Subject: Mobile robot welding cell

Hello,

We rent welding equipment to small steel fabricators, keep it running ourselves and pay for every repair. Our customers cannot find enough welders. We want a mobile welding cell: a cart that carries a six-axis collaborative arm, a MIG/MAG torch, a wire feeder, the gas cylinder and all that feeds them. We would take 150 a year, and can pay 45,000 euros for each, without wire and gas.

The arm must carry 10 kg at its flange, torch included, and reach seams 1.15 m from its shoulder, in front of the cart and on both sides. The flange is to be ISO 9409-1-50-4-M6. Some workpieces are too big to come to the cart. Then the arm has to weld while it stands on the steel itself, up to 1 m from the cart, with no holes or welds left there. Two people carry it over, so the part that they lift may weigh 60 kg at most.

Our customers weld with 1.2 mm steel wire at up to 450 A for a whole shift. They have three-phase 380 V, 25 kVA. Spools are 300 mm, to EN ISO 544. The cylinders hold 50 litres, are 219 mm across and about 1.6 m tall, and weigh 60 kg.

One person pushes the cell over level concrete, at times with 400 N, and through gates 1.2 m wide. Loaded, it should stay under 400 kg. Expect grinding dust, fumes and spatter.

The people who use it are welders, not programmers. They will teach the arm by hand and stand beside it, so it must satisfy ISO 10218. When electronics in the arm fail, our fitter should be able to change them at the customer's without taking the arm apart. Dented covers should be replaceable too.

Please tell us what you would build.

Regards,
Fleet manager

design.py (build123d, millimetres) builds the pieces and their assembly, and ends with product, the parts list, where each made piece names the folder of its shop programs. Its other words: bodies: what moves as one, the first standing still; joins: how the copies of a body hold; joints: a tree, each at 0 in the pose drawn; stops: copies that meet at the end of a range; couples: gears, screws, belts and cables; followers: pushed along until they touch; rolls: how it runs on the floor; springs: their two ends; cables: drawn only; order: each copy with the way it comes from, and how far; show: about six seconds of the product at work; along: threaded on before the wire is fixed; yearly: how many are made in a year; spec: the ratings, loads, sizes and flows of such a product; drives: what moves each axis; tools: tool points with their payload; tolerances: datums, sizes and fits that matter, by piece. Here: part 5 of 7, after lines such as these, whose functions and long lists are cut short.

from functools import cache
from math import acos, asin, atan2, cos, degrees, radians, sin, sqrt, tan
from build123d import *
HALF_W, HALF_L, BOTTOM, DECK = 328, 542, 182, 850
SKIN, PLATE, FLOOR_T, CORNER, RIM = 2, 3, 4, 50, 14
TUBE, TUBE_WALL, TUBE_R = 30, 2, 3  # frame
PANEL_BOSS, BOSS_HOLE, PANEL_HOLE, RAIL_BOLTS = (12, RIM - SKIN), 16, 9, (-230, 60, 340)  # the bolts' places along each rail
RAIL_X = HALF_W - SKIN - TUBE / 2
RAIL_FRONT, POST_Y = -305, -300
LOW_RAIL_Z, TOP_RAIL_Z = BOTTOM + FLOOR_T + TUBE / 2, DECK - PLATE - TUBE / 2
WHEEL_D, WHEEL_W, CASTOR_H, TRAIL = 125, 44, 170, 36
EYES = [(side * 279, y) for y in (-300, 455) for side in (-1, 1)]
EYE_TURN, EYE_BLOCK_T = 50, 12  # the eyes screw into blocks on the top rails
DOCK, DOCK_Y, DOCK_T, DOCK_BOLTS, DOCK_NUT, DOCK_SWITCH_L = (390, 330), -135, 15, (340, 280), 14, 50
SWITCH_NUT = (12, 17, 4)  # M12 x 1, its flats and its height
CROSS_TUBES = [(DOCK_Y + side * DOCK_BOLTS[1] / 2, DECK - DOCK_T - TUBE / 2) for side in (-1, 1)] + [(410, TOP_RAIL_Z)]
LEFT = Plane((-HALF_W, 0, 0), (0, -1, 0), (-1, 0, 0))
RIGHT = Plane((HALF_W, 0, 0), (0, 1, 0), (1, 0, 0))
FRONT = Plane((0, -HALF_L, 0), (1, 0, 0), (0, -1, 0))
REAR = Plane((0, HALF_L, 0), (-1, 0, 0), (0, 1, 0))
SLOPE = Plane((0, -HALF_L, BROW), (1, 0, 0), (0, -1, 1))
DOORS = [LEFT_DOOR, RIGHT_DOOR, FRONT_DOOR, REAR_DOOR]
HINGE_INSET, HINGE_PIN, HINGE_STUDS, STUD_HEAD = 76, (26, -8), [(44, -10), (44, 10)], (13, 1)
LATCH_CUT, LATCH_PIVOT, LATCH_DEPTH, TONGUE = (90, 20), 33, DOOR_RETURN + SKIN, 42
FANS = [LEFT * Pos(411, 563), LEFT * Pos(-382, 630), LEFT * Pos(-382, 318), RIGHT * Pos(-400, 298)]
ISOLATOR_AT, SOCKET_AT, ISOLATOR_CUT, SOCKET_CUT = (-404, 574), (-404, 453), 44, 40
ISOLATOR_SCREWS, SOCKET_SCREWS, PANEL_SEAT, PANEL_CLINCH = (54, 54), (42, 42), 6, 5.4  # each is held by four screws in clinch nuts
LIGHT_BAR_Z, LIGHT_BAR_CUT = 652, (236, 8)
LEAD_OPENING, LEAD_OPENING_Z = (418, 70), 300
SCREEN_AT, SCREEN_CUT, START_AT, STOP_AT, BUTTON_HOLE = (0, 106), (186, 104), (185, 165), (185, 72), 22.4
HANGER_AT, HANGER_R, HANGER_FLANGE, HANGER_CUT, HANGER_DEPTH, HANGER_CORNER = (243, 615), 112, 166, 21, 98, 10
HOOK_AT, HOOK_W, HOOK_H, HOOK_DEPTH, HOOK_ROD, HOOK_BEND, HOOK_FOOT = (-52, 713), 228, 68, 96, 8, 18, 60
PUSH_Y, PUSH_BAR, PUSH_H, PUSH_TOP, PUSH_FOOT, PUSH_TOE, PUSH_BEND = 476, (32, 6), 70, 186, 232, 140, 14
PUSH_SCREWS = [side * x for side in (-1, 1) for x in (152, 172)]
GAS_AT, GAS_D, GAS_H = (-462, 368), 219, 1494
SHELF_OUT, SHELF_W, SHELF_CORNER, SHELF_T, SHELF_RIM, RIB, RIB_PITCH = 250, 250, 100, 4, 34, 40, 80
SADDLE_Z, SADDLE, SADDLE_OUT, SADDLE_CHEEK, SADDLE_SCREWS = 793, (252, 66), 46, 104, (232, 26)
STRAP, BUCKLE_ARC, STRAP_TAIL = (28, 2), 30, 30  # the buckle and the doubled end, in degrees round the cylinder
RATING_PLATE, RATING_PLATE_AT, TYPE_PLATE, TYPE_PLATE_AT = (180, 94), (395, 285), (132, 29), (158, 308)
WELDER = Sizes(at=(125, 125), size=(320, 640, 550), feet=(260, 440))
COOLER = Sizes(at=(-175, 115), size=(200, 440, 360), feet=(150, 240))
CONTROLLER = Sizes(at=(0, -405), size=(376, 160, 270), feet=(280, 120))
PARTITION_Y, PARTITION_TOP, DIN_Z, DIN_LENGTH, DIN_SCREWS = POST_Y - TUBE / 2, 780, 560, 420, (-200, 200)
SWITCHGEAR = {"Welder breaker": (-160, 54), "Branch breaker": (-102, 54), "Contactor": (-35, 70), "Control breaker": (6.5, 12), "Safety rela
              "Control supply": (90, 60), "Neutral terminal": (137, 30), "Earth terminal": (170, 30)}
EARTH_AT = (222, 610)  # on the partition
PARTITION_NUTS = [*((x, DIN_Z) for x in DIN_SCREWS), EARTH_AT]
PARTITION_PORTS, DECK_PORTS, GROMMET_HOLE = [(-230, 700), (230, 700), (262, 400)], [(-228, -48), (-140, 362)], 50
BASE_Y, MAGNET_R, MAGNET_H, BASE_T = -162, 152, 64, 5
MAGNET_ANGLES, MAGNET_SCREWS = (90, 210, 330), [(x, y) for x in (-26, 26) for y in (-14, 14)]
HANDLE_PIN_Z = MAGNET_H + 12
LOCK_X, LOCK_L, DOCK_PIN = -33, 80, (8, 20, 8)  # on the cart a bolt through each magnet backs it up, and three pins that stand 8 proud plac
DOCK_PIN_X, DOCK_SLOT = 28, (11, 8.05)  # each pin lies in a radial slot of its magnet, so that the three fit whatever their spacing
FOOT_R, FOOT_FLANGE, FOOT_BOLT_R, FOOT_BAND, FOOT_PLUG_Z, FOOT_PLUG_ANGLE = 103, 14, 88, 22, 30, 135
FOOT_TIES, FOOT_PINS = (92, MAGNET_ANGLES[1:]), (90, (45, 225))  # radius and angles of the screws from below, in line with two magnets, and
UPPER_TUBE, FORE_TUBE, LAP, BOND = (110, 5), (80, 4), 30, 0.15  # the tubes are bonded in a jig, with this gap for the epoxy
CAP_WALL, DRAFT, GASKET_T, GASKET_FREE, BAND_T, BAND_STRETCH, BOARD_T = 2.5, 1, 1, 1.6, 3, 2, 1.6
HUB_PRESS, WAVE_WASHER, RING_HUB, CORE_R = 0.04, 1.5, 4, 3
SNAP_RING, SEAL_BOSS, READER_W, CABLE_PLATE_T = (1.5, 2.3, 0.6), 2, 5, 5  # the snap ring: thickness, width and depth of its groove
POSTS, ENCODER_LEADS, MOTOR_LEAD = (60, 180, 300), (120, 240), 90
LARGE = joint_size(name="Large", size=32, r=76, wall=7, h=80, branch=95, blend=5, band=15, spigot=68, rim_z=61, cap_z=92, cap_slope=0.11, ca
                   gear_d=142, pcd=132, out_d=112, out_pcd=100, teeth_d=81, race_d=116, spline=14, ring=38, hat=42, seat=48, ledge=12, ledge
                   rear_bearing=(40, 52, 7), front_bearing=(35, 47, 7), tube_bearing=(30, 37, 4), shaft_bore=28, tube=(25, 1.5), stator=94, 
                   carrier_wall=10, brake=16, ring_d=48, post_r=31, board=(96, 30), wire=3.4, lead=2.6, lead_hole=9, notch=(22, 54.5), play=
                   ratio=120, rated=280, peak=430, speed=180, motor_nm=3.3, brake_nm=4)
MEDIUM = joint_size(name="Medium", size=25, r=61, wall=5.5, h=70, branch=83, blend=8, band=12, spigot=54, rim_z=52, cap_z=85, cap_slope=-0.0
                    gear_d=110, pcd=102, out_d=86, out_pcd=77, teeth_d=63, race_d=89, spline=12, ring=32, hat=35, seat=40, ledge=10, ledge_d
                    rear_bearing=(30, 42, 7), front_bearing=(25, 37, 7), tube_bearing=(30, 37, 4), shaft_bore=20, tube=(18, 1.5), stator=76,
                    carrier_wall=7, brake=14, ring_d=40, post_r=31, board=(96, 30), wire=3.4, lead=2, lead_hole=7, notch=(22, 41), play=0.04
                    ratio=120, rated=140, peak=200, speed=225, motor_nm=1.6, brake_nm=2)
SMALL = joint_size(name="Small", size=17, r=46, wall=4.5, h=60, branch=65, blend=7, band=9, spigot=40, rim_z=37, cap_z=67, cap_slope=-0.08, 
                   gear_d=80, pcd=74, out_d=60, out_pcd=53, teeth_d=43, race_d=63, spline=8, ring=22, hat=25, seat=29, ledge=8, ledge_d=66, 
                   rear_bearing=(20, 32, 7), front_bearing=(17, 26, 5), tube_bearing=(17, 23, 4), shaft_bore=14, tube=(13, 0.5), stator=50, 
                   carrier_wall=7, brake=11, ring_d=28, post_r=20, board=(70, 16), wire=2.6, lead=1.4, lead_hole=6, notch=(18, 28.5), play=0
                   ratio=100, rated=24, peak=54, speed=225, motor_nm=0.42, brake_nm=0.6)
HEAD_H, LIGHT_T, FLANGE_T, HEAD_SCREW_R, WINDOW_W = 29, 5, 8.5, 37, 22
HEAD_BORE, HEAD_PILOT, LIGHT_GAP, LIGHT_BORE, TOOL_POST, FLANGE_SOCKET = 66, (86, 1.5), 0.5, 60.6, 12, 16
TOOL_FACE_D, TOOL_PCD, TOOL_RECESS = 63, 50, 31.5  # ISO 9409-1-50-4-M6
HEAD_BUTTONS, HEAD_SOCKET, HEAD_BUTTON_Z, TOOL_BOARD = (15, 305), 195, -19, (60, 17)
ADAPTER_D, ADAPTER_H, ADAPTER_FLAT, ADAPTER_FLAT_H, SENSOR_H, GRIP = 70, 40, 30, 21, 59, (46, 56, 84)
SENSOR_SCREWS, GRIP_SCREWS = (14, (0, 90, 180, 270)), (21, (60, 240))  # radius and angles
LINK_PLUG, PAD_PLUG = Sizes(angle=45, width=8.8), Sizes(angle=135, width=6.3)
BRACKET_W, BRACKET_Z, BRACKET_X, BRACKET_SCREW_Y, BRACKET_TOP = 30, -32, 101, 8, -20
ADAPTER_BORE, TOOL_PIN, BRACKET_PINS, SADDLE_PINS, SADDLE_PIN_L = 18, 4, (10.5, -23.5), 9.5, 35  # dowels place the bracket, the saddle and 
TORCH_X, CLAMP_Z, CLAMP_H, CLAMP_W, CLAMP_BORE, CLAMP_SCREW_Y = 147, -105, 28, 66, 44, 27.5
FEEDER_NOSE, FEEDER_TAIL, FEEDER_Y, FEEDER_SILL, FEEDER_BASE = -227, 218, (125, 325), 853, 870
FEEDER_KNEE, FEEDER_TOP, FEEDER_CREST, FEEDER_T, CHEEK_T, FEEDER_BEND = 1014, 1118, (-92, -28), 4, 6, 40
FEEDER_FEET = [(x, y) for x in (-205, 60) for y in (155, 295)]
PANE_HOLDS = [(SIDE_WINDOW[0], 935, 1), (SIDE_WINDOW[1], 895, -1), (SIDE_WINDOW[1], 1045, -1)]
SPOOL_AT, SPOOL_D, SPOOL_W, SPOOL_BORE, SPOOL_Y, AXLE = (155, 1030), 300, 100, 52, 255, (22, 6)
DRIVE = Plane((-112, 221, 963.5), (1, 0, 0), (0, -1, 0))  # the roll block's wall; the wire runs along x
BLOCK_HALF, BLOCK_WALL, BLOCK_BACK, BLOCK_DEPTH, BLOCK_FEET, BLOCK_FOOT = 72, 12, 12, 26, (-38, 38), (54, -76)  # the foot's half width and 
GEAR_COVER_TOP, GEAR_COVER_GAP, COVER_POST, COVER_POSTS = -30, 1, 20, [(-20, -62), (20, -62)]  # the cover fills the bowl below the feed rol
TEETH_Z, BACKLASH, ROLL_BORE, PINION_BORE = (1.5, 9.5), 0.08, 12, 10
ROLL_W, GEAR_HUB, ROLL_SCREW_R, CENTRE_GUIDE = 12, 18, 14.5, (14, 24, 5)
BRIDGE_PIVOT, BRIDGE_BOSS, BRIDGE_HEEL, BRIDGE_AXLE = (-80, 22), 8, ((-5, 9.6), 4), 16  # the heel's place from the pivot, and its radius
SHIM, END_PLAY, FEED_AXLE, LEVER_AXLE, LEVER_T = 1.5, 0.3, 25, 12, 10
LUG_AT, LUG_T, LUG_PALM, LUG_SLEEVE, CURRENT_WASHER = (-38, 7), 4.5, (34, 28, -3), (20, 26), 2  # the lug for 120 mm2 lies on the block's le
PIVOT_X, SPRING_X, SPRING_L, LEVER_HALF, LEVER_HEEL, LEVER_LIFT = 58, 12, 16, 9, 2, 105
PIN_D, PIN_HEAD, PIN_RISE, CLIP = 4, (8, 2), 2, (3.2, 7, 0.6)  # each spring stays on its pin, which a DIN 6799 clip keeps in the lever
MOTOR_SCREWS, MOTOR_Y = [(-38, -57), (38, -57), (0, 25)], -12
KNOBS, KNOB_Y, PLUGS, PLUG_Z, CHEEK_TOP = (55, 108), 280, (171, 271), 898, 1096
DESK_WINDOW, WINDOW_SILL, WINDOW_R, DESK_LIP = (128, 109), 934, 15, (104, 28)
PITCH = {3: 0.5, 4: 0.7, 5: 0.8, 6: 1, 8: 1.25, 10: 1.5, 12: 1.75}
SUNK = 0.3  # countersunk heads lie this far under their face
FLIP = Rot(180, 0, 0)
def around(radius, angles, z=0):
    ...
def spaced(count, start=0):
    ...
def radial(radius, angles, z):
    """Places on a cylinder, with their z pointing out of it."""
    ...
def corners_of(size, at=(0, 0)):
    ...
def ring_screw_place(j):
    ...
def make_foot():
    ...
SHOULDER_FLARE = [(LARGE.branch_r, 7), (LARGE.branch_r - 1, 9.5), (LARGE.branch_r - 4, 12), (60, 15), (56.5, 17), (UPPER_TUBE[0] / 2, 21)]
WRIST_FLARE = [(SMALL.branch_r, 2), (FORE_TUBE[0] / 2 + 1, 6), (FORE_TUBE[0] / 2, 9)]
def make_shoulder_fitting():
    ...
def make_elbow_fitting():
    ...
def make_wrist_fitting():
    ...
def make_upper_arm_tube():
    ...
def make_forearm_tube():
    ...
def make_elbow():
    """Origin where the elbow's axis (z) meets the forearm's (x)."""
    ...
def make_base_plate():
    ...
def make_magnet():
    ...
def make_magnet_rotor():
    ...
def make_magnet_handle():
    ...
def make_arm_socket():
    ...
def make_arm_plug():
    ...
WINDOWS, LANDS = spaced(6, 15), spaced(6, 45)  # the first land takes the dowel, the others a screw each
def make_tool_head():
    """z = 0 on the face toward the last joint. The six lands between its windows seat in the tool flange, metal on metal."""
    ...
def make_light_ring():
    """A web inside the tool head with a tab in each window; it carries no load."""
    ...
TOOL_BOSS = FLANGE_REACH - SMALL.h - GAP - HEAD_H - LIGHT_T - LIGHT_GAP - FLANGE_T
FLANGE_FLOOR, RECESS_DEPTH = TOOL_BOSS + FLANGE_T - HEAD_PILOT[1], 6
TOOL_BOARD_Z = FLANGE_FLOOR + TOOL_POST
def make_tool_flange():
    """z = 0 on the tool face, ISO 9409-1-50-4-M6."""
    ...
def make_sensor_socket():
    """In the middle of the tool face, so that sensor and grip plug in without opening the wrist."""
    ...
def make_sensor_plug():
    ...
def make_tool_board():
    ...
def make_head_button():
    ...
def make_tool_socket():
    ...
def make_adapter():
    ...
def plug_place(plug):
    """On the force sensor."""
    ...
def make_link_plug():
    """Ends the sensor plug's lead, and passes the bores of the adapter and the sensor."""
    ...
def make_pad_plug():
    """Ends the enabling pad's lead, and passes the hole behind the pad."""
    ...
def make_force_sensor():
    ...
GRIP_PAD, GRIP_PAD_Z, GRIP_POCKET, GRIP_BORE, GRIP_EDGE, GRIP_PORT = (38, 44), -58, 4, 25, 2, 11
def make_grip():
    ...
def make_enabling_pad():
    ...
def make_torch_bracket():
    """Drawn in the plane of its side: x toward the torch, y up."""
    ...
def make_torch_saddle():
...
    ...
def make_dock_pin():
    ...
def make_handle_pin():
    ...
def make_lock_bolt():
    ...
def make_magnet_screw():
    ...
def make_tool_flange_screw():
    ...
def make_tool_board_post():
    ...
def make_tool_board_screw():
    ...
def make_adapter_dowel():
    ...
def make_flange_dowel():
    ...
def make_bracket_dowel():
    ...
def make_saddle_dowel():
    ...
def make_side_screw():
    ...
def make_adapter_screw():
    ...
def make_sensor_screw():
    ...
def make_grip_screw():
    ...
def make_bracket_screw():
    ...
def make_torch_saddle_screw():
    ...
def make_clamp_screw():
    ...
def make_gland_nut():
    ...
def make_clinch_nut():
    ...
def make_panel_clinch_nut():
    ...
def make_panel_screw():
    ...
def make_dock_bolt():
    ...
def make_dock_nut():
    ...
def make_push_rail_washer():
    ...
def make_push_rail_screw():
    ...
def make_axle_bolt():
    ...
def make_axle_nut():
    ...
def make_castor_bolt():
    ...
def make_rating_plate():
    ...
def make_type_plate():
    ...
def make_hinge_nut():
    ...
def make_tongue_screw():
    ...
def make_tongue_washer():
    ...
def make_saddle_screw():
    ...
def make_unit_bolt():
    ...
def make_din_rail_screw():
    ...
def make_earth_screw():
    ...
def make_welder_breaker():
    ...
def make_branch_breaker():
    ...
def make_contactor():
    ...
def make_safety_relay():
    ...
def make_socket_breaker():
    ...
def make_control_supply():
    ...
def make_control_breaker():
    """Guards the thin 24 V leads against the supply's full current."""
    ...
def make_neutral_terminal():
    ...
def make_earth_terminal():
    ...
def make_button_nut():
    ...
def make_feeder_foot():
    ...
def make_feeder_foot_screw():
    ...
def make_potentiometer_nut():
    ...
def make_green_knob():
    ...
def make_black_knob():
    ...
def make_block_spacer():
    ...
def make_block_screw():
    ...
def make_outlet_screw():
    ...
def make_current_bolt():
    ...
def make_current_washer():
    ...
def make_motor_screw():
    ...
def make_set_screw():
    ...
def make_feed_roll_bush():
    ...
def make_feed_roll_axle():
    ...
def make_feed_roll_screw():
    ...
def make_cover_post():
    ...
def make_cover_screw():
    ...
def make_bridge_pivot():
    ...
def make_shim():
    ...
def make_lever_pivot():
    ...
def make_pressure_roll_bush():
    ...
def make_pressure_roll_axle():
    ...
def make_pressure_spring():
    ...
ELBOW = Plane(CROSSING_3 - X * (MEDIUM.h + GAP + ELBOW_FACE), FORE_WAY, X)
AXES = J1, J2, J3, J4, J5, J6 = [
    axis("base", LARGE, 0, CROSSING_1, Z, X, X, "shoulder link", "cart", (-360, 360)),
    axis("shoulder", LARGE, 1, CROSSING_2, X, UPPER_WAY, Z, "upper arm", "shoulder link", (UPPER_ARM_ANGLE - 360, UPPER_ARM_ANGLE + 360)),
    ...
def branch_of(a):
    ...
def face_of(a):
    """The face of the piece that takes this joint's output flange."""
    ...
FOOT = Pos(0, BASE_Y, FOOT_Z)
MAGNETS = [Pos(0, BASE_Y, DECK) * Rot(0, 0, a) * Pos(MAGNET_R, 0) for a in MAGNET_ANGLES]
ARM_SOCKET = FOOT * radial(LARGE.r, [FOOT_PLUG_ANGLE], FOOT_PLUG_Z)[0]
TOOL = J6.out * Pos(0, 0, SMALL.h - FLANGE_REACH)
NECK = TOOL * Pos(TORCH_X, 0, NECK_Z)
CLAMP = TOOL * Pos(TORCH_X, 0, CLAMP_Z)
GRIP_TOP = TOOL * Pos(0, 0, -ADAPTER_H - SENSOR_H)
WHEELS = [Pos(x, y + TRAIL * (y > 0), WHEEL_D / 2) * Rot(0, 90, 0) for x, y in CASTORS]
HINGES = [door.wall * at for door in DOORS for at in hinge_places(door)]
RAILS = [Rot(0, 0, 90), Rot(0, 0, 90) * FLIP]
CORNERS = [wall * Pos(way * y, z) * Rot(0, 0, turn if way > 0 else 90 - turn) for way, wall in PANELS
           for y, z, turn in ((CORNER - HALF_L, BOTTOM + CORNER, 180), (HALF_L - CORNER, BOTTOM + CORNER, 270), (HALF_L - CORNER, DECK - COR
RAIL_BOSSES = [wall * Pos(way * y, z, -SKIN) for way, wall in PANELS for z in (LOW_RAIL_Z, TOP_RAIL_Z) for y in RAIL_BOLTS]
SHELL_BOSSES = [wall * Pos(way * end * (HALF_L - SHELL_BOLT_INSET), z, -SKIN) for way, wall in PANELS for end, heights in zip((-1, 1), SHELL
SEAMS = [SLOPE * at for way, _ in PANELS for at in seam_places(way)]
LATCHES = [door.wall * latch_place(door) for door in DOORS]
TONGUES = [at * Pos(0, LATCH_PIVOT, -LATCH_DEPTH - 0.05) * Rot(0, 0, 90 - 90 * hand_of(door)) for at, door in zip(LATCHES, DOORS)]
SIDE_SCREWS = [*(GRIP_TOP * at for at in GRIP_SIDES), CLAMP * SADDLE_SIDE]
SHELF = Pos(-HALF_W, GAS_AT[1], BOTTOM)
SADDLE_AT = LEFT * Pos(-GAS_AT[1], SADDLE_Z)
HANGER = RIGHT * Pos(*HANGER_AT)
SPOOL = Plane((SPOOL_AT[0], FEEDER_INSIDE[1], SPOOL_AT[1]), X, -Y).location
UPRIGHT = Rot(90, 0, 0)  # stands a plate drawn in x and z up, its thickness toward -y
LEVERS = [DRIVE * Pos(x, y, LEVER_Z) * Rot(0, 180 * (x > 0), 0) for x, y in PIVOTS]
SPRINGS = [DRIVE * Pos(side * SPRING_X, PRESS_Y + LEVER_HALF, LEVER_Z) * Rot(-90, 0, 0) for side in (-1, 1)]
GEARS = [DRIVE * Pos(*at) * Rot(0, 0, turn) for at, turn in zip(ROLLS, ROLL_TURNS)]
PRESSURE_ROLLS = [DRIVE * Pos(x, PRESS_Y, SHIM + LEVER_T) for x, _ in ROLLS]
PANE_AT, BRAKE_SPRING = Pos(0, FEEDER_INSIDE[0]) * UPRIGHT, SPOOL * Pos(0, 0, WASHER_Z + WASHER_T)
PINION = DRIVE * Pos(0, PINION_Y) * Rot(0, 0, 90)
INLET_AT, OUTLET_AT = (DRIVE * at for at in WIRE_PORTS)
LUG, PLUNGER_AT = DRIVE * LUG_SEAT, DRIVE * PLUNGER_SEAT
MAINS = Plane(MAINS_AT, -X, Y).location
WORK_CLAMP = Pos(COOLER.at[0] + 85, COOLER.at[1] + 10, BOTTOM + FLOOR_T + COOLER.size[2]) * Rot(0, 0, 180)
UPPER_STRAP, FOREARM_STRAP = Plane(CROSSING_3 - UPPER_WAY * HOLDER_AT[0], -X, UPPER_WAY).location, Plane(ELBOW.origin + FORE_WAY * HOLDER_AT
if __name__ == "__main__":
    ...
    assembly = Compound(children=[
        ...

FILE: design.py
        *[at * make_small_band() for at in (face_of(J4), face_of(J5), branch_of(J4))],  # Small band
        face_of(J6) * make_small_grey_band(),  # Small grey band-1
        FOOT * make_foot(),  # Foot-1
        branch_of(J2) * make_shoulder_fitting(),  # Shoulder fitting-1
        branch_of(J2) * Pos(0, 0, SHOULDER_FLARE[-1][1]) * make_upper_arm_tube(),  # Upper arm tube-1
        branch_of(J3) * make_elbow_fitting(),  # Elbow fitting-1
        ELBOW.location * make_elbow(),  # Elbow-1
        branch_of(J4) * Pos(0, 0, WRIST_FLARE[-1][1]) * make_forearm_tube(),  # Forearm tube-1
        branch_of(J4) * make_wrist_fitting(),  # Wrist fitting-1
        UPPER_STRAP * make_upper_hose_strap(),  # Upper hose strap-1
        UPPER_STRAP * make_upper_hose_holder(),  # Upper hose holder-1
        FOREARM_STRAP * make_forearm_hose_strap(),  # Forearm hose strap-1
        FOREARM_STRAP * make_forearm_hose_holder(),  # Forearm hose holder-1
        FOOT * Pos(0, 0, -BASE_T) * make_base_plate(),  # Base plate-1
        *[FOOT * at * make_foot_bolt() for at in around(FOOT_BOLT_R, spaced(4), FOOT_FLANGE)],  # Foot bolt
        *[FOOT * at * FLIP * make_foot_nut() for at in around(FOOT_BOLT_R, spaced(4), -BASE_T)],  # Foot nut
        *[FOOT * at * FLIP * make_foot_tie_screw() for at in around(*FOOT_TIES, -BASE_T)],  # Foot tie screw
        *[FOOT * at * make_foot_dowel() for at in around(*FOOT_PINS, -BASE_T)],  # Foot dowel
        *[at * make_magnet() for at in MAGNETS],  # Magnet
        *[at * make_magnet_rotor() for at in MAGNETS],  # Magnet rotor
        *[at * Pos(0, 0, MAGNET_H + 18) * make_magnet_handle() for at in MAGNETS],  # Magnet handle
        *[at * Pos(0, 8, HANDLE_PIN_Z) * Rot(90, 0, 0) * make_handle_pin() for at in MAGNETS],  # Handle pin
        *[at * Pos(LOCK_X, 0, MAGNET_H + BASE_T) * make_lock_bolt() for at in MAGNETS],  # Lock bolt
        *[at * Pos(DOCK_PIN_X, 0, DOCK_PIN[2]) * FLIP * make_dock_pin() for at in MAGNETS],  # Dock pin
        MAGNETS[1] * make_dock_switch(),  # Dock switch-1
        MAGNETS[1] * Pos(0, 0, -DOCK_T) * FLIP * make_dock_switch_nut(),  # Dock switch nut-1
        *[at * Pos(x, y, MAGNET_H + BASE_T) * make_magnet_screw() for at in MAGNETS for x, y in MAGNET_SCREWS],  # Magnet screw
        ARM_SOCKET * make_arm_socket(),  # Arm socket-1
        ARM_SOCKET * make_arm_plug(),  # Arm plug-1
        face_of(J6) * make_tool_head(),  # Tool head-1
        *[face_of(J6) * at * make_head_button() for at in radial(SMALL.r - 0.5, HEAD_BUTTONS, HEAD_BUTTON_Z)],  # Head button
        face_of(J6) * radial(SMALL.r - 0.5, [HEAD_SOCKET], HEAD_BUTTON_Z)[0] * make_tool_socket(),  # Tool socket-1
        TOOL * Pos(0, 0, TOOL_BOSS + FLANGE_T + LIGHT_GAP) * make_light_ring(),  # Light ring-1
        TOOL * make_tool_flange(),  # Tool flange-1
        *[TOOL * at * FLIP * make_tool_flange_screw() for at in around(HEAD_SCREW_R, LANDS[1:], TOOL_BOSS + 4)],  # Tool flange screw
        TOOL * around(HEAD_SCREW_R, LANDS[:1], FLANGE_FLOOR - 6)[0] * make_flange_dowel(),  # Flange dowel-1
        TOOL * make_sensor_socket(),  # Sensor socket-1
        TOOL * make_sensor_plug(),  # Sensor plug-1
        *[TOOL * at * make_tool_board_post() for at in around(TOOL_BOARD[1], spaced(2, 90), FLANGE_FLOOR)],  # Tool board post
        TOOL * Pos(0, 0, TOOL_BOARD_Z) * make_tool_board(),  # Tool board-1
        *[TOOL * at * make_tool_board_screw() for at in around(TOOL_BOARD[1], spaced(2, 90), TOOL_BOARD_Z + BOARD_T)],  # Tool board screw
        TOOL * make_adapter(),  # Adapter-1
        TOOL * Pos(TOOL_PCD / 2, 0, -6) * make_adapter_dowel(),  # Adapter dowel-1
        *[TOOL * at * FLIP * make_adapter_screw() for at in around(TOOL_PCD / 2, spaced(4, 45), -10)],  # Adapter screw
        TOOL * Pos(0, 0, -ADAPTER_H) * make_force_sensor(),  # Force sensor-1
        *[TOOL * at * FLIP * make_sensor_screw() for at in around(*SENSOR_SCREWS, -ADAPTER_H - 10)],  # Sensor screw
        TOOL * Pos(0, 0, -ADAPTER_H) * plug_place(LINK_PLUG) * make_link_plug(),  # Link plug-1
        TOOL * Pos(0, 0, -ADAPTER_H) * plug_place(PAD_PLUG) * make_pad_plug(),  # Pad plug-1
        GRIP_TOP * make_grip(),  # Grip-1
        *[GRIP_TOP * at * FLIP * make_grip_screw() for at in around(*GRIP_SCREWS, -12)],  # Grip screw
        GRIP_TOP * Pos(GRIP[0] / 2 - GRIP_POCKET, 0, GRIP_PAD_Z) * Rot(0, 90, 0) * make_enabling_pad(),  # Enabling pad-1
        TOOL * UPRIGHT * make_torch_bracket(),  # Torch bracket-1
        *[TOOL * Pos(ADAPTER_FLAT + 22, side * BRACKET_SCREW_Y, BRACKET_Z) * Rot(0, 90, 0) * make_bracket_screw() for side in (-1, 1)],  # Bracket screw
        *[TOOL * Pos(ADAPTER_FLAT - 6, side * BRACKET_PINS[0], BRACKET_PINS[1]) * Rot(0, 90, 0) * make_bracket_dowel() for side in (-1, 1)],  # Bracket dowel
        CLAMP * make_torch_saddle(),  # Torch saddle-1
        *[TOOL * Pos(BRACKET_X + 15, side * BRACKET_SCREW_Y, CLAMP_Z) * Rot(0, 90, 0) * make_torch_saddle_screw() for side in (-1, 1)],  # Torch saddle screw
        *[TOOL * Pos(BRACKET_X - 8, 0, CLAMP_Z + side * SADDLE_PINS) * Rot(0, 90, 0) * make_saddle_dowel() for side in (-1, 1)],  # Saddle dowel

        *[at * Pos(0, 0, -SUNK) * make_side_screw() for at in SIDE_SCREWS],  # Side screw
        CLAMP * make_torch_clamp(),  # Torch clamp-1
        *[CLAMP * Pos(16, side * CLAMP_SCREW_Y) * Rot(0, 90, 0) * make_clamp_screw() for side in (-1, 1)],  # Clamp screw
        TOOL * Pos(TORCH_X, 0) * make_torch_body(),  # Torch body-1
        NECK * make_torch_neck(),  # Torch neck-1
        NECK * NECK_END * make_tip_holder(),  # Tip holder-1
        NECK * NECK_END * make_contact_tip(),  # Contact tip-1
        NECK * NECK_END * make_gas_nozzle(),  # Gas nozzle-1
        Pos(0, 0, BOTTOM) * make_floor(),  # Floor-1
        *[Pos(side * RAIL_X, 0, LOW_RAIL_Z) * turn * make_bottom_rail() for side, turn in zip((-1, 1), RAILS)],  # Bottom rail
        *[Pos(side * RAIL_X, RAIL_FRONT + TOP_RAIL_L / 2, TOP_RAIL_Z) * turn * make_top_rail() for side, turn in zip((-1, 1), RAILS)],  # Top rail
        *[Pos(side * RAIL_X, POST_Y, (LOW_RAIL_Z + TOP_RAIL_Z) / 2) * Rot(0, 90, 0) * make_post() for side in (-1, 1)],  # Post
        *[Pos(0, y, z) * make_cross_tube() for y, z in CROSS_TUBES],  # Cross tube
        PARTITION.location * make_partition(),  # Partition-1
        Pos(0, 0, DECK) * make_deck(),  # Deck-1
        LEFT.location * make_left_panel(),  # Left panel-1
        RIGHT.location * make_right_panel(),  # Right panel-1
        *[at * make_panel_corner() for at in CORNERS],  # Panel corner
        *[at * make_panel_boss() for at in RAIL_BOSSES + SHELL_BOSSES],  # Panel boss
        *[at * Pos(0, 0, -TUBE) * FLIP * make_rail_bolt() for at in RAIL_BOSSES],  # Rail bolt
        *[at * Pos(0, 0, -SKIN) * FLIP * make_panel_bolt() for at in [boss * Pos(0, 0, -PANEL_BOSS[1]) for boss in SHELL_BOSSES] + SEAMS],  # Panel bolt
        FRONT.location * make_front_shell(),  # Front shell-1
        REAR.location * make_rear_shell(),  # Rear shell-1
        FRONT.location * make_brow(),  # Brow-1
        SLOPE.location * make_hood(),  # Hood-1
        SHELF * make_shelf(),  # Shelf-1
        SHELF * make_shelf_rim(),  # Shelf rim-1
        Pos(*CASTORS[2], BOTTOM) * make_shelf_foot(),  # Shelf foot-1
        *[SHELF * Pos(0, k * RIB_PITCH, -RIB / 2) * make_shelf_rib() for k in (-1, 0, 1)],  # Shelf rib
        *[Pos(x, y, DECK - PLATE) * make_eye_block() for x, y in EYES],  # Eye block
        MAINS * make_gland_plate(),  # Gland plate-1
        MAINS * make_mains_gland(),  # Mains gland-1
        MAINS * Pos(0, 0, -FLOOR_T) * FLIP * make_gland_nut(),  # Gland nut-1
        *[Pos(x, y, DECK) * Rot(0, 0, EYE_TURN if x < 0 else -EYE_TURN) * make_lifting_eye() for x, y in EYES],  # Lifting eye
        *[at * make_clinch_nut() for at in [LEFT * Pos(u, z, -SKIN) * FLIP for u, z in SADDLE_HOLES] + [PARTITION * Pos(*at, -SKIN) * FLIP for at in PARTITION_NUTS] + [at * Pos(0, 0, SKIN) for at in SEAMS]],  # Clinch nut
        Pos(0, DOCK_Y, DECK) * make_dock_plate(),  # Dock plate-1
        *[Pos(x, y, DECK - SUNK) * make_dock_bolt() for x, y in corners_of(DOCK_BOLTS, (0, DOCK_Y))],  # Dock bolt
        *[Pos(x, y, DECK - DOCK_T - TUBE_WALL) * FLIP * make_dock_nut() for x, y in corners_of(DOCK_BOLTS, (0, DOCK_Y))],  # Dock nut
        Pos(0, PUSH_Y, DECK) * make_push_rail(),  # Push rail-1
        *[Pos(x, PUSH_Y, DECK - PLATE) * FLIP * make_push_rail_washer() for x in PUSH_SCREWS],  # Push rail washer
        *[Pos(x, PUSH_Y, DECK - PLATE - 1) * FLIP * make_push_rail_screw() for x in PUSH_SCREWS],  # Push rail screw
        *[Pos(x, y, BOTTOM) * make_castor_pad() for x, y in CASTORS[:2] + CASTORS[3:]],  # Castor pad
        *[Pos(x, y, CASTOR_H) * make_fixed_fork() for x, y in CASTORS[:2]],  # Fixed fork
        *[Pos(x, y, CASTOR_H) * make_swivel_plate() for x, y in CASTORS[2:]],  # Swivel plate
        *[Pos(x, y, CASTOR_H) * make_swivel_fork() for x, y in CASTORS[2:]],  # Swivel fork
        *[Pos(x, y, CASTOR_H) * make_brake_pedal() for x, y in CASTORS[2:]],  # Brake pedal
        *[at * make_tyre() for at in WHEELS],  # Tyre
        *[at * make_wheel_hub() for at in WHEELS],  # Wheel hub
        *[at * make_wheel_bearing() for at in WHEELS],  # Wheel bearing
        *[at * make_axle_sleeve() for at in WHEELS],  # Axle sleeve
        *[at * Pos(0, 0, FORK + 4) * make_axle_bolt() for at in WHEELS],  # Axle bolt
        *[at * Pos(0, 0, -FORK - 4) * FLIP * make_axle_nut() for at in WHEELS],  # Axle nut
        *[Pos(x, y, CASTOR_H - 4) * FLIP * make_castor_bolt() for x, y in CASTOR_BOLTS],  # Castor bolt
        *[Pos(x, y, BOTTOM + FLOOR_T) * make_castor_nut() for x, y in CASTOR_BOLTS],  # Castor nut
        LEFT.location * make_left_door(),  # Left door-1
        RIGHT.location * make_right_door(),  # Right door-1
        FRONT.location * make_front_door(),  # Front door-1
        REAR.location * make_rear_door(),  # Rear door-1
        LEFT.location * make_left_filter_mat(),  # Left filter mat-1
        RIGHT.location * make_right_filter_mat(),  # Right filter mat-1
        FRONT.location * make_front_filter_mat(),  # Front filter mat-1
        REAR.location * make_rear_filter_mat(),  # Rear filter mat-1
        LEFT * Pos(*RATING_PLATE_AT) * make_rating_plate(),  # Rating plate-1
        FRONT * Pos(*TYPE_PLATE_AT) * make_type_plate(),  # Type plate-1
        *[door.wall * Pos(door.shut, door.latch + LATCH_PIVOT) * Rot(0, 0, 90 - 90 * hand_of(door)) * make_door_stop() for door in DOORS],  # Door stop
        *[at * make_hinge_arm() for at in HINGES],  # Hinge arm
        *[at * make_hinge_leaf() for at in HINGES],  # Hinge leaf
        *[at * Pos(x, y, -SKIN) * make_weld_stud() for at in HINGES for x, y in HINGE_STUDS],  # Weld stud
        *[at * Pos(x, y, -5) * FLIP * make_hinge_nut() for at in HINGES for x, y in HINGE_STUDS],  # Hinge nut
        *[at * make_latch_housing() for at in LATCHES],  # Latch housing
        *[at * Pos(0, LATCH_PIVOT) * make_latch_handle() for at in LATCHES],  # Latch handle
        *[at * make_latch_tongue() for at in TONGUES],  # Latch tongue
        *[at * Pos(0, 0, -3) * FLIP * make_tongue_washer() for at in TONGUES],  # Tongue washer
        *[at * Pos(0, 0, -4) * FLIP * make_tongue_screw() for at in TONGUES],  # Tongue screw
        HANGER * make_hanger_back(),  # Hanger back-1
        HANGER * make_hanger_arch(),  # Hanger arch-1
        HANGER * Pos(0, 0, HANGER_DEPTH - SKIN) * make_hanger_front(),  # Hanger front-1
        REAR * Pos(*HOOK_AT, HOOK_ROD / 2) * make_lead_hook(),  # Lead hook-1
        SADDLE_AT * make_saddle(),  # Saddle-1
        *[SADDLE_AT * Pos(side * SADDLE_CHEEK, 0) * Plane.YZ.location * make_saddle_cheek() for side in (-1, 1)],  # Saddle cheek
        *[LEFT * Pos(u, z, PLATE) * make_saddle_screw() for u, z in SADDLE_HOLES],  # Saddle screw
        Pos(*GAS_AT, BOTTOM + SHELF_T) * make_gas_cylinder(),  # Gas cylinder-1
        SADDLE_AT * make_strap(),  # Strap-1
        Pos(*GAS_AT, SADDLE_Z) * Rot(0, 0, 180 - BUCKLE_ARC) * make_buckle(),  # Buckle-1
        Pos(*WELDER.at, BOTTOM + FLOOR_T) * make_power_source(),  # Power source-1
        Pos(*COOLER.at, BOTTOM + FLOOR_T) * make_water_cooler(),  # Water cooler-1
        WORK_CLAMP * make_work_clamp(),  # Work clamp-1
        Pos(*CONTROLLER.at, BOTTOM + FLOOR_T) * Rot(0, 0, 180) * make_controller(),  # Controller-1
        *[Pos(x, y, BOTTOM) * FLIP * make_unit_bolt() for x, y in UNIT_BOLTS],  # Unit bolt
        PARTITION * Pos(0, DIN_Z) * make_din_rail(),  # DIN rail-1
        *[PARTITION * Pos(x, DIN_Z, 1) * make_din_rail_screw() for x in DIN_SCREWS],  # DIN rail screw
        PARTITION * Pos(*EARTH_AT) * make_earth_lug(),  # Earth lug-1
        PARTITION * Pos(*EARTH_AT, 1) * make_earth_screw(),  # Earth screw-1
        PARTITION * Pos(SWITCHGEAR["Welder breaker"][0], DIN_Z) * make_welder_breaker(),  # Welder breaker-1
        PARTITION * Pos(SWITCHGEAR["Branch breaker"][0], DIN_Z) * make_branch_breaker(),  # Branch breaker-1
        PARTITION * Pos(SWITCHGEAR["Contactor"][0], DIN_Z) * make_contactor(),  # Contactor-1
        PARTITION * Pos(SWITCHGEAR["Safety relay"][0], DIN_Z) * make_safety_relay(),  # Safety relay-1
        PARTITION * Pos(SWITCHGEAR["Socket breaker"][0], DIN_Z) * make_socket_breaker(),  # Socket breaker-1
        PARTITION * Pos(SWITCHGEAR["Control supply"][0], DIN_Z) * make_control_supply(),  # Control supply-1
        PARTITION * Pos(SWITCHGEAR["Control breaker"][0], DIN_Z) * make_control_breaker(),  # Control breaker-1
        PARTITION * Pos(SWITCHGEAR["Neutral terminal"][0], DIN_Z) * make_neutral_terminal(),  # Neutral terminal-1
        PARTITION * Pos(SWITCHGEAR["Earth terminal"][0], DIN_Z) * make_earth_terminal(),  # Earth terminal-1
        *[at * make_filter_fan() for at in FANS],  # Filter fan
        SLOPE * Pos(*SCREEN_AT) * make_touchscreen(),  # Touchscreen-1
        FRONT * Pos(0, LIGHT_BAR_Z) * make_light_bar(),  # Light bar-1
        REAR * Pos(0, LEAD_OPENING_Z) * make_lead_brush(),  # Lead brush-1
        RIGHT * Pos(*ISOLATOR_AT) * make_isolator(),  # Isolator-1
        RIGHT * Pos(*ISOLATOR_AT) * make_isolator_knob(),  # Isolator knob-1
        RIGHT * Pos(*SOCKET_AT) * make_service_socket(),  # Service socket-1
        *[RIGHT * Pos(*at, -SKIN) * FLIP * make_panel_clinch_nut() for at in PANEL_HOLES],  # Panel clinch nut
        *[RIGHT * Pos(*at, PANEL_SEAT) * make_panel_screw() for at in PANEL_HOLES],  # Panel screw
        SLOPE * Pos(*START_AT) * make_start_button(),  # Start button-1
        SLOPE * Pos(*STOP_AT) * make_stop_switch(),  # Stop switch-1
        SLOPE * Pos(*STOP_AT) * make_stop_mushroom(),  # Stop mushroom-1
        *[SLOPE * Pos(*at, -SKIN) * FLIP * make_button_nut() for at in (START_AT, STOP_AT)],  # Button nut
        *[Pos(x, y, DECK) * make_deck_grommet() for x, y in DECK_PORTS],  # Deck grommet
        *[PARTITION * Pos(*at) * make_partition_grommet() for at in PARTITION_PORTS],  # Partition grommet
        Pos(0, 0, FEEDER_BASE) * make_feeder_base(),  # Feeder base-1
        Pos(0, FEEDER_INSIDE[0]) * UPRIGHT * make_front_cheek(),  # Front cheek-1
        Pos(0, FEEDER_Y[1]) * UPRIGHT * make_rear_cheek(),  # Rear cheek-1
        Pos(0, FEEDER_INSIDE[1] - CHEEK_RIM_W / 2) * UPRIGHT * make_cheek_rim(),  # Cheek rim-1
        Location() * make_feeder_front(),  # Feeder front-1
        FEEDER_DESK * Pos(DESK_WINDOW[0], FEEDER_Y[0] + DESK_WINDOW[1] + FEEDER_T - KNOB_Y, -FEEDER_T) * UPRIGHT * make_desk_lip(),  # Desk lip-1
        *[Pos(x, y, DECK) * make_feeder_foot() for x, y in FEEDER_FEET],  # Feeder foot
        *[Pos(x, y, FEEDER_BASE) * make_feeder_foot_screw() for x, y in FEEDER_FEET],  # Feeder foot screw
        *[Pos(x, y, DECK - PLATE) * FLIP * make_flange_nut() for x, y in FEEDER_FEET],  # Flange nut
        *[FEEDER_FACE * Pos(-y, PLUG_Z) * make_blanking_plug() for y in PLUGS],  # Blanking plug
        *[FEEDER_DESK * Pos(x, 0, -FEEDER_T) * make_potentiometer() for x in KNOBS],  # Potentiometer
        *[FEEDER_DESK * Pos(x, 0, -FEEDER_T) * make_potentiometer_shaft() for x in KNOBS],  # Potentiometer shaft
        *[FEEDER_DESK * Pos(x, 0) * make_potentiometer_nut() for x in KNOBS],  # Potentiometer nut
        FEEDER_DESK * Pos(KNOBS[0], 0, -FEEDER_T) * make_green_knob(),  # Green knob-1
        FEEDER_DESK * Pos(KNOBS[1], 0, -FEEDER_T) * make_black_knob(),  # Black knob-1
        SPOOL * make_spool_axle(),  # Spool axle-1
        SPOOL * make_brake_felt(),  # Brake felt-1
        SPOOL * make_spool_hub(),  # Spool hub-1
        SPOOL * make_spool(),  # Spool-1
        SPOOL * make_wire_coil(),  # Wire coil-1
        SPOOL * Pos(0, 0, SPOOL_Z + SPOOL_W) * make_spool_screw(),  # Spool screw-1
        SPOOL * Pos(0, 0, WASHER_Z) * make_spool_brake_washer(),  # Spool brake washer-1
        BRAKE_SPRING * make_spool_brake_spring(),  # Spool brake spring-1
        BRAKE_SPRING * Pos(0, 0, BRAKE_L) * make_spool_brake_screw(),  # Spool brake screw-1
        DRIVE.location * make_roll_block(),  # Roll block-1
        *[Pos(DRIVE.origin.X + x, DRIVE.origin.Y - 8, FEEDER_BASE) * make_block_spacer() for x in BLOCK_FEET],  # Block spacer
        *[Pos(DRIVE.origin.X + x, DRIVE.origin.Y - 8, FEEDER_BASE - FEEDER_T) * make_insulating_bush() for x in BLOCK_FEET],  # Insulating bush
        *[Pos(DRIVE.origin.X + x, DRIVE.origin.Y - 8, FEEDER_BASE - FEEDER_T - BUSH_FLANGE) * FLIP * make_block_screw() for x in BLOCK_FEET],  # Block screw
        DRIVE * Pos(0, 0, -BLOCK_BACK) * make_feed_motor(),  # Feed motor-1
        PINION * make_feed_motor_shaft(),  # Feed motor shaft-1
        *[DRIVE * Pos(x, y, -SUNK) * make_motor_screw() for x, y in MOTOR_SCREWS],  # Motor screw
        PINION * make_pinion(),  # Pinion-1
        PINION * radial(10, [0], 14)[0] * make_set_screw(),  # Set screw-1
        *[at * make_feed_gear() for at in GEARS],  # Feed gear
        *[at * Pos(0, 0, TEETH_Z[1]) * make_feed_roll() for at in GEARS],  # Feed roll
        *[at * place * make_feed_roll_screw() for at in GEARS for place in around(ROLL_SCREW_R, spaced(2, 90), TEETH_Z[1] + ROLL_W)],  # Feed roll screw
        *[DRIVE * Pos(*at) * make_feed_roll_bush() for at in ROLLS],  # Feed roll bush
        *[DRIVE * Pos(*at) * make_feed_roll_axle() for at in ROLLS],  # Feed roll axle
        *[at * make_pressure_lever() for at in LEVERS],  # Pressure lever
        *[DRIVE * Pos(*at) * make_shim() for at in (*PIVOTS, *ROLLS, BRIDGE_PIVOT)],  # Shim
        *[DRIVE * Pos(*at) * make_lever_pivot() for at in PIVOTS],  # Lever pivot
        *[at * make_pressure_roll() for at in PRESSURE_ROLLS],  # Pressure roll
        *[at * make_pressure_roll_bush() for at in PRESSURE_ROLLS],  # Pressure roll bush
        *[at * make_pressure_roll_axle() for at in PRESSURE_ROLLS],  # Pressure roll axle
        *[at * make_spring_pin() for at in SPRINGS],  # Spring pin
        *[at * Pos(0, 0, CLIP_Z - CLIP[2]) * Rot(0, 0, 90) * make_spring_clip() for at in SPRINGS],  # Spring clip
        *[at * make_pressure_spring() for at in SPRINGS],  # Pressure spring
        *[at * Pos(0, 0, SPRING_L + PIN_HEAD[1]) * make_pressure_screw() for at in SPRINGS],  # Pressure screw
        *[at * Pos(0, 0, SPRING_L + PIN_HEAD[1]) * make_pressure_knob() for at in SPRINGS],  # Pressure knob
        DRIVE.location * make_pressure_bridge(),  # Pressure bridge-1
        DRIVE * Pos(*BRIDGE_PIVOT) * make_bridge_pivot(),  # Bridge pivot-1
        PLUNGER_AT * make_plunger_body(),  # Plunger body-1
        PLUNGER_AT * make_release_pin(),  # Release pin-1
        PLUNGER_AT * make_bridge_handle(),  # Bridge handle-1
        DRIVE.location * make_centre_guide(),  # Centre guide-1
        *[DRIVE * Pos(*at) * make_cover_post() for at in COVER_POSTS],  # Cover post
        DRIVE * Pos(0, 0, COVER_POST) * make_gear_cover(),  # Gear cover-1
        *[DRIVE * Pos(*at, COVER_POST + SKIN) * make_cover_screw() for at in COVER_POSTS],  # Cover screw
        INLET_AT * make_wire_guide(),  # Wire guide-1
        OUTLET_AT * make_torch_outlet(),  # Torch outlet-1
        OUTLET_AT * make_torch_plug(),  # Torch plug-1
        OUTLET_AT * make_plug_sleeve(),  # Plug sleeve-1
        DRIVE * OUTLET_SCREW_SEAT * make_outlet_screw(),  # Outlet screw-1
        LUG * make_welding_lug(),  # Welding lug-1
        LUG * Pos(0, 0, LUG_T) * make_current_washer(),  # Current washer-1
        LUG * Pos(0, 0, LUG_T + CURRENT_WASHER) * make_current_bolt(),  # Current bolt-1
        PANE_AT * make_side_pane(),  # Side pane-1
        *[PANE_AT * Pos(x, z) * make_pane_tab() for x, z, _ in PANE_HOLDS],  # Pane tab
        *[PANE_AT * Pos(*at) * make_pane_magnet() for at in PANE_MAGNETS],  # Pane magnet
    ])


# ================================================================ the product
WHITE, BLACK, GREY, CAP_GREY, SILVER, STEEL, ZINC = "#f0f0f0 paint", "#2b2b2b paint", "#8c8c8c paint", "#a6a6a6 plastic", "aluminium", "bright steel", "zinc steel"
SHEET, MILD, STRONG, ALLOY, CAST = "steel DC01", "mild steel S235", "structural steel S355", "aluminium 6061-T6", "aluminium A356"


def made(name, material, finish, folder=None, **more):
    return {name: {"folder": (folder or name).lower().replace(" ", "_"), "material": material, "finish": finish, **more}}


def bought(name, what, material=None, finish=None, grams=None, **more):
    return {name: {"bought": what, **{k: v for k, v in dict(material=material, finish=finish, grams=grams).items() if v}, **more}}


def thread(d, place, z0, z1, male=False, pitch=None):
    return {"male": male, "d": d, "pitch": pitch or PITCH[d], "from": list((place * Pos(0, 0, z0)).position), "to": list((place * Pos(0, 0, z1)).position)}


def copies(name, count, first=0):
    return [f"{name}-{first + k + 1}" for k in range(count)]


def put(what, way=None, travel=None, **more):
    return {"put": [what] if isinstance(what, str) else what, **({"from": list(way), "travel": travel} if travel else {}), **more}


def group(name, steps, way=None, travel=None, **more):
    return [{"group": name, "steps": steps}, put("@" + name, way, travel, **more)]


def way_of(place):
    return Plane(place).z_dir


HERE = Location()

def joint_pieces(j, grams):
    """grams: reducer, motor and brake, from their catalogues."""
    size, gearing, motor, stopper = j.name + " ", *grams
    reducer = f"strain wave reducer, {'high-torque ' * (j is not SMALL)}silk hat unit {j.size} with crossed roller bearing, {j.ratio} to 1, {j.rated} N m mean"
    frameless = f"frameless torque motor {j.stator} x {j.stack}, bore {j.rotor}, {j.motor_nm} N m, 48 V"
    holding = f"spring-applied hollow brake {j.brake_nm} N m, 48 V, bore {j.bore}"
    pieces = {
        **made(size + "housing", CAST, WHITE), **made(size + "cap", "PC-ABS", CAP_GREY), **made(size + "cap gasket", "foam", "#8a8a8a plastic"),
        **made(size + "carrier", ALLOY, SILVER), **made(size + "rotor shaft", "steel C45", STEEL), **made(size + "output flange", "aluminium 7075-T6", SILVER),
        **made(size + "cable tube", "stainless steel 304", "stainless steel"),
        **bought(size + "flexspline", reducer, "alloy steel", STEEL, 0.09 * gearing), **bought(size + "roller outer ring", reducer, "bearing steel", "grey steel", 0.28 * gearing),
        **bought(size + "roller inner ring", reducer, "bearing steel", STEEL, 0.27 * gearing, threads=[thread(j.m, at, 0, 0.8 * (j.ring - j.spline)) for at in around(j.out_pcd / 2, spaced(j.n), j.spline)]),
        **bought(size + "circular spline", reducer, "alloy steel", "grey steel", 0.19 * gearing), **bought(size + "wave generator", reducer, "alloy steel", STEEL, 0.17 * gearing),
        **bought(size + "stator", frameless, "copper", "copper", 0.75 * motor), **bought(size + "rotor", frameless, "steel", "blackened steel", 0.25 * motor),
        **bought(size + "brake", holding, "steel", ZINC, 0.85 * stopper, threads=[thread(3, at, 0, -6) for at in around(j.post_r, POSTS, j.reader_z)]),
        **bought(size + "brake disc", holding, "steel", "blackened steel", 0.15 * stopper),
        **bought(size + "grease seal", f"shaft seal {j.bore + 3} x {j.bearing_d} x {j.seat - j.hat - 0.5}", "rubber NBR", "black rubber"),
        **bought(size + "dust seal", f"low-friction lip seal, {j.gear_d} outside", "rubber NBR", "black rubber"),
        **bought(size + "wave washer", f"wave spring washer for a bearing of {j.front_bearing[1]}, free height 3", "spring steel", "blackened steel", 1),
        **bought(size + "mount screw", f"ISO4762 M{j.m}x{j.mount_l}"), **bought(size + "output screw", f"ISO4762 M{j.m}x{j.out_l}"), **bought(size + "radial screw", f"ISO10642 M{j.m}x{j.radial_l}"),
        **bought(size + "coupling pin", f"ISO2338 {j.pin}x{j.radial_l}"), **bought(size + "snap ring", f"flat snap ring for a bore of {j.bearing_d}, {SNAP_RING[0]} thick", "spring steel", "blackened steel")}
    for kind, steps in (("motor", "16384 steps"), ("absolute", "absolute 19 bit")):
        unit = f"magnetic encoder ring and reader {j.ring_d}, {steps}, 5 V"
        pieces |= bought(f"{size}{kind} encoder reader", unit, "FR4", "#1d5a30 plastic", j.ring_d / 3) | bought(f"{size}{kind} encoder ring", unit, "steel", "blackened steel", j.ring_d / 2)
    pieces[size + "absolute encoder ring"]["threads"] = [thread(3, ring_screw_place(j), 0, -RING_HUB)]
    for end, series, (bore, outside, width) in (("rear", 6800, j.rear_bearing), ("front", 6800, j.front_bearing), ("tube", 6700, j.tube_bearing)):
        number = series + max(bore // 5, 3)
        for part in ("inner", "outer"):
            pieces |= bought(f"{size}{end} bearing {part}", f"BEARING {number}" if 6800 <= number <= 6805 else f"deep groove ball bearing {number}-2RS, {bore} x {outside} x {width}", "bearing steel", STEEL)
    return pieces


TORCH, CASTOR, WHEEL = "water-cooled robot MIG torch 500 A, neck 22 degrees", "castor 125, 250 kg", "wheel 125 x 44, solid rubber tyre, roller bearing, 250 kg"
MAGNET, HINGE, LATCH = "switchable permanent magnet, 270 kg", "concealed weld-on hinge, 97 degrees", "flush swing-handle latch for either hand"
PLUNGER, ADJUSTER = "sprung indexing plunger M8 with long nose, pin 4, stroke 5.5, with insulating grip", "adjusting screw M10 x 12 with locking patch and insulating knurled knob"
TORCH_PLUG, HOLDER = "insulated torch plug 500 A, M12 x 1, with push-lock tails for gas and coolant", "hose holder for 24, set at an angle, on a hook-and-loop strap for a tube of "
FEED_MOTOR, SPOOL_OF_WIRE = "wire feed gear motor 24 V 90 W with tachometer, insulated flange and shaft, 320 rpm", "spool S300 with welding wire 1.2"
ISOLATOR, STOP, STRAP_SET = "rotary isolator switch 63 A, 4 poles, 400 V", "emergency stop 22, two break contacts, with guard", "lashing strap 28 with cam buckle"
pieces = {
    **joint_pieces(LARGE, (3100, 900, 480)), **joint_pieces(MEDIUM, (1500, 500, 290)), **joint_pieces(SMALL, (560, 150, 110)),
    **made("Large drive board", "FR4", "green"), **made("Small drive board", "FR4", "green"), **made("Tool board", "FR4", "green"),
    **made("Large cable plate", ALLOY, SILVER), **made("Small cable plate", ALLOY, SILVER), **made("Heat bridge", ALLOY, SILVER),
    **bought("Gap pad", "soft thermal gap pad 3 mm, 6 W/mK, insulating, die-cut", "silicone", "#6f8fb0 plastic", 8),
    **made("Rating plate", "aluminium 5052-H32", "#c4c4c4 paint"), **made("Type plate", "aluminium 5052-H32", "#c4c4c4 paint"),
    **made("Foot band", "silicone", "#c8282a plastic"), **made("Large band", "silicone", "#c8282a plastic"), **made("Large white band", "silicone", "#f0f0f0 plastic", "Large band"),
    **made("Medium band", "silicone", "#c8282a plastic"), **made("Medium white band", "silicone", "#f0f0f0 plastic", "Medium band"),
    **made("Small band", "silicone", "#c8282a plastic"), **made("Small grey band", "silicone", "#dcdcdc plastic", "Small band"),
    **made("Foot", CAST, WHITE), **made("Elbow", CAST, WHITE), **made("Upper arm tube", ALLOY, WHITE), **made("Forearm tube", ALLOY, WHITE),
    **made("Shoulder fitting", ALLOY, WHITE), **made("Elbow fitting", ALLOY, WHITE), **made("Wrist fitting", ALLOY, WHITE), **made("Base plate", STRONG, GREY),
    **made("Tool head", ALLOY, SILVER), **made("Light ring", "acrylic", "#19e673 plastic"), **made("Tool flange", ALLOY, SILVER), **made("Adapter", ALLOY, SILVER),
    **made("Grip", ALLOY, SILVER), **made("Torch bracket", ALLOY, SILVER), **made("Torch saddle", ALLOY, SILVER), **made("Torch clamp", ALLOY, SILVER),
    **{k: v for name in ("Bottom rail", "Top rail", "Post", "Cross tube", "Deck", "Door stop", "Eye block", "Gland plate") for k, v in made(name, MILD, BLACK).items()},
    **made("Floor", STRONG, BLACK), **made("Dock plate", MILD, "blackened steel"), **made("Side pane", "PC", "#505458 clear"),
    **{k: v for name in ("Partition", "Front shell", "Rear shell", "Front door", "Rear door") for k, v in made(name, SHEET, BLACK).items()},
    **{k: v for name in ("Left panel", "Right panel", "Panel corner", "Brow", "Hood", "Left door", "Right door", "Hanger back", "Hanger arch", "Hanger front") for k, v in made(name, SHEET, WHITE).items()},
    **{k: v for name in ("Shelf", "Shelf rim", "Shelf rib", "Shelf foot") for k, v in made(name, MILD, WHITE).items()},
    **{k: v for name in ("Feeder base", "Front cheek", "Rear cheek", "Cheek rim", "Feeder front", "Desk lip", "Pane tab", "Spool axle") for k, v in made(name, MILD, GREY).items()},
    **made("Saddle", MILD, "#d07a08 paint"), **made("Saddle cheek", MILD, "#d07a08 paint"), **made("Castor pad", MILD, ZINC), **made("Latch tongue", MILD, ZINC),
    **made("Push rail", "stainless steel 304", "stainless steel"), **made("Lead hook", "stainless steel 304", "stainless steel"),
    **made("Brake felt", "felt", "grey felt"), **made("Roll block", ALLOY, "#7a7a7a paint"), **made("Gear cover", SHEET, GREY), **made("Pressure lever", MILD, ZINC),
    **{k: v for name in ("Feed gear", "Feed roll", "Pressure roll", "Pinion") for k, v in made(name, "case-hardening steel 16MnCr5", STEEL).items()}, **made("Pressure spring", "spring steel", STEEL),
    **made("Pressure bridge", ALLOY, SILVER), **made("Centre guide", "brass C360", "brass"), **made("Spool brake washer", MILD, ZINC), **made("Spool brake spring", "spring steel", STEEL),
    **{k: v for name, what in {
        "Brake screw": "ISO4762 M3x8", "Heat bridge screw": "ISO4762 M4x45", "Outlet screw": "ISO4762 M5x20", "Current bolt": "ISO4017 M10x20", "Panel clinch nut": "CLINCH M4", "Panel screw": "ISO7380 M4x12",
        "Plate screw": "ISO10642 M3x14", "Foot bolt": "ISO4762 M8x30", "Foot nut": "ISO7040 M8", "Ring screw": "ISO4026 M3x4", "Handle pin": "ISO2338 3x16", "Magnet screw": "ISO7380 M6x12", "Tool flange screw": "ISO4762 M4x12",
        "Foot tie screw": "ISO7380 M8x16", "Foot dowel": "ISO2338 6x12", "Dock pin": "ISO2338 8x20", "Flange dowel": "ISO2338 4x12", "Bracket dowel": "ISO2338 4x12", "Saddle dowel": "ISO2338 4x35",
        "Side screw": "ISO10642 M5x8", "Feed roll screw": "ISO7380 M4x20", "Cover screw": "ISO7380 M3x6",
        "Tool board screw": "ISO4762 M3x6", "Adapter dowel": "ISO2338 6x12", "Adapter screw": "ISO4762 M6x20", "Sensor screw": "ISO4762 M5x20", "Grip screw": "ISO4762 M5x20",
        "Bracket screw": "ISO4762 M5x30", "Torch saddle screw": "ISO4762 M5x25", "Clamp screw": "ISO4762 M5x25", "Clinch nut": "CLINCH M6", "Dock bolt": "ISO10642 M8x35", "Earth screw": "ISO7380 M6x10",
        "Push rail screw": "ISO7380 M6x10", "Axle bolt": "ISO4017 M10x70", "Axle nut": "ISO7040 M10", "Castor bolt": "ISO4017 M8x30", "Hinge nut": "ISO4032 M5",
        "Tongue screw": "ISO7380 M4x8", "Saddle screw": "ISO7380 M6x12", "Unit bolt": "ISO4017 M8x16", "DIN rail screw": "ISO7380 M6x10", "Feeder foot screw": "ISO7380 M6x30",
        "Block screw": "ISO4762 M6x20", "Motor screw": "ISO10642 M5x20", "Set screw": "ISO4026 M4x6", "Spring clip": "DIN6799 3.2"}.items() for k, v in bought(name, what).items()},
    **{k: v for name, length in (("Lower post", 11), ("Upper post", 12), ("Tool board post", TOOL_POST), ("Cover post", COVER_POST))
       for k, v in bought(name, f"hexagon standoff M3 x {length}, male and female", "brass", "brass", threads=[thread(3, HERE, 0, -6, True), thread(3, HERE, length, length - 6)]).items()},
    **{k: v for name, length in (("Feed roll axle", FEED_AXLE), ("Lever pivot", LEVER_AXLE), ("Pressure roll axle", LEVER_AXLE), ("Bridge pivot", BRIDGE_AXLE))
       for k, v in bought(name, f"shoulder screw 8 x {length}, M6, ISO 7379, 12.9", "alloy steel", STEEL, threads=[thread(6, HERE, 0, -11, True)]).items()},
    **bought("Magnet", MAGNET, "steel", "#5c5e60 paint", 1300, threads=[thread(6, Pos(*at, MAGNET_H), 0, -12) for at in MAGNET_SCREWS]),
    **bought("Lock bolt", "low-head cap screw M8 x 80, DIN 7984, 8.8", "steel", ZINC, threads=[thread(8, HERE, 28 - LOCK_L, -LOCK_L, True)]),
    **bought("Dock switch", "inductive safety switch M12, flush, two outputs, 24 V", "brass", "chrome", 30, threads=[thread(12, HERE, -0.5, -40, True, 1)]),
    **bought("Dock switch nut", "lock nut M12 x 1 for a proximity switch, 17 across flats", "brass", "chrome", threads=[thread(12, HERE, 0, SWITCH_NUT[2], False, 1)]),
    **bought("Magnet rotor", MAGNET, "steel", "grey steel", 500), **bought("Magnet handle", "T-handle 86, with a spigot of 8 for a cross pin", "steel", GREY, 170),
    **{k: v for name, tube in (("Upper", UPPER_TUBE), ("Forearm", FORE_TUBE))
       for k, v in (bought(name + " hose strap", f"{HOLDER}{tube[0]}", "fabric", "#f0f0f0 fabric", 8) | bought(name + " hose holder", f"{HOLDER}{tube[0]}", "PA6", "#e4e4e4 plastic")).items()},
    **bought("Arm socket", "hybrid panel socket M20, 48 V 30 A and bus", "brass", "chrome", 45, threads=[thread(20, HERE, 0, -11, True, 1.5), thread(22, HERE, 16, 24, True, 1)]),
    **bought("Arm plug", "keyed hybrid cable plug, 48 V 30 A and bus", "brass", "chrome", 90, threads=[thread(22, HERE, 16, 24, False, 1)]),
    **bought("Head button", "flush push button M12, 24 V", "stainless steel", "stainless steel", 8, threads=[thread(12, HERE, 0, -12, True, 1)]),
    **bought("Tool socket", "panel socket M12, 8 pins, 24 V", "brass", "chrome", 12, threads=[thread(12, HERE, 0, -12, True, 1)]),
    **bought("Sensor socket", "panel socket M12, 8 pins, 24 V, body M16", "brass", "chrome", 14,
             threads=[thread(FLANGE_SOCKET, HERE, RECESS_DEPTH, FLANGE_FLOOR, True, 1.5), thread(12, HERE, RECESS_DEPTH, RECESS_DEPTH + 7.5, False, 1)]),
    **bought("Sensor plug", "keyed cable plug M12, 8 pins, 24 V", "brass", "chrome", 18, threads=[thread(12, HERE, RECESS_DEPTH, RECESS_DEPTH + 7, True, 1)]),
    **bought("Force sensor", "six-axis force sensor 80, 24 V, with through bore, and two sockets in its tool face that pass an enabling switch through", "aluminium", SILVER, 560, threads=[thread(5, at, 0, 10) for at in around(*GRIP_SCREWS, -SENSOR_H)]),
    **bought("Link plug", "keyed friction-lock plug, 6 pins, pitch 1.25, 24 V", "PA6", "white plastic", 0.5), **bought("Pad plug", "keyed friction-lock plug, 4 pins, pitch 1.25, 24 V", "PA6", "white plastic", 0.4),
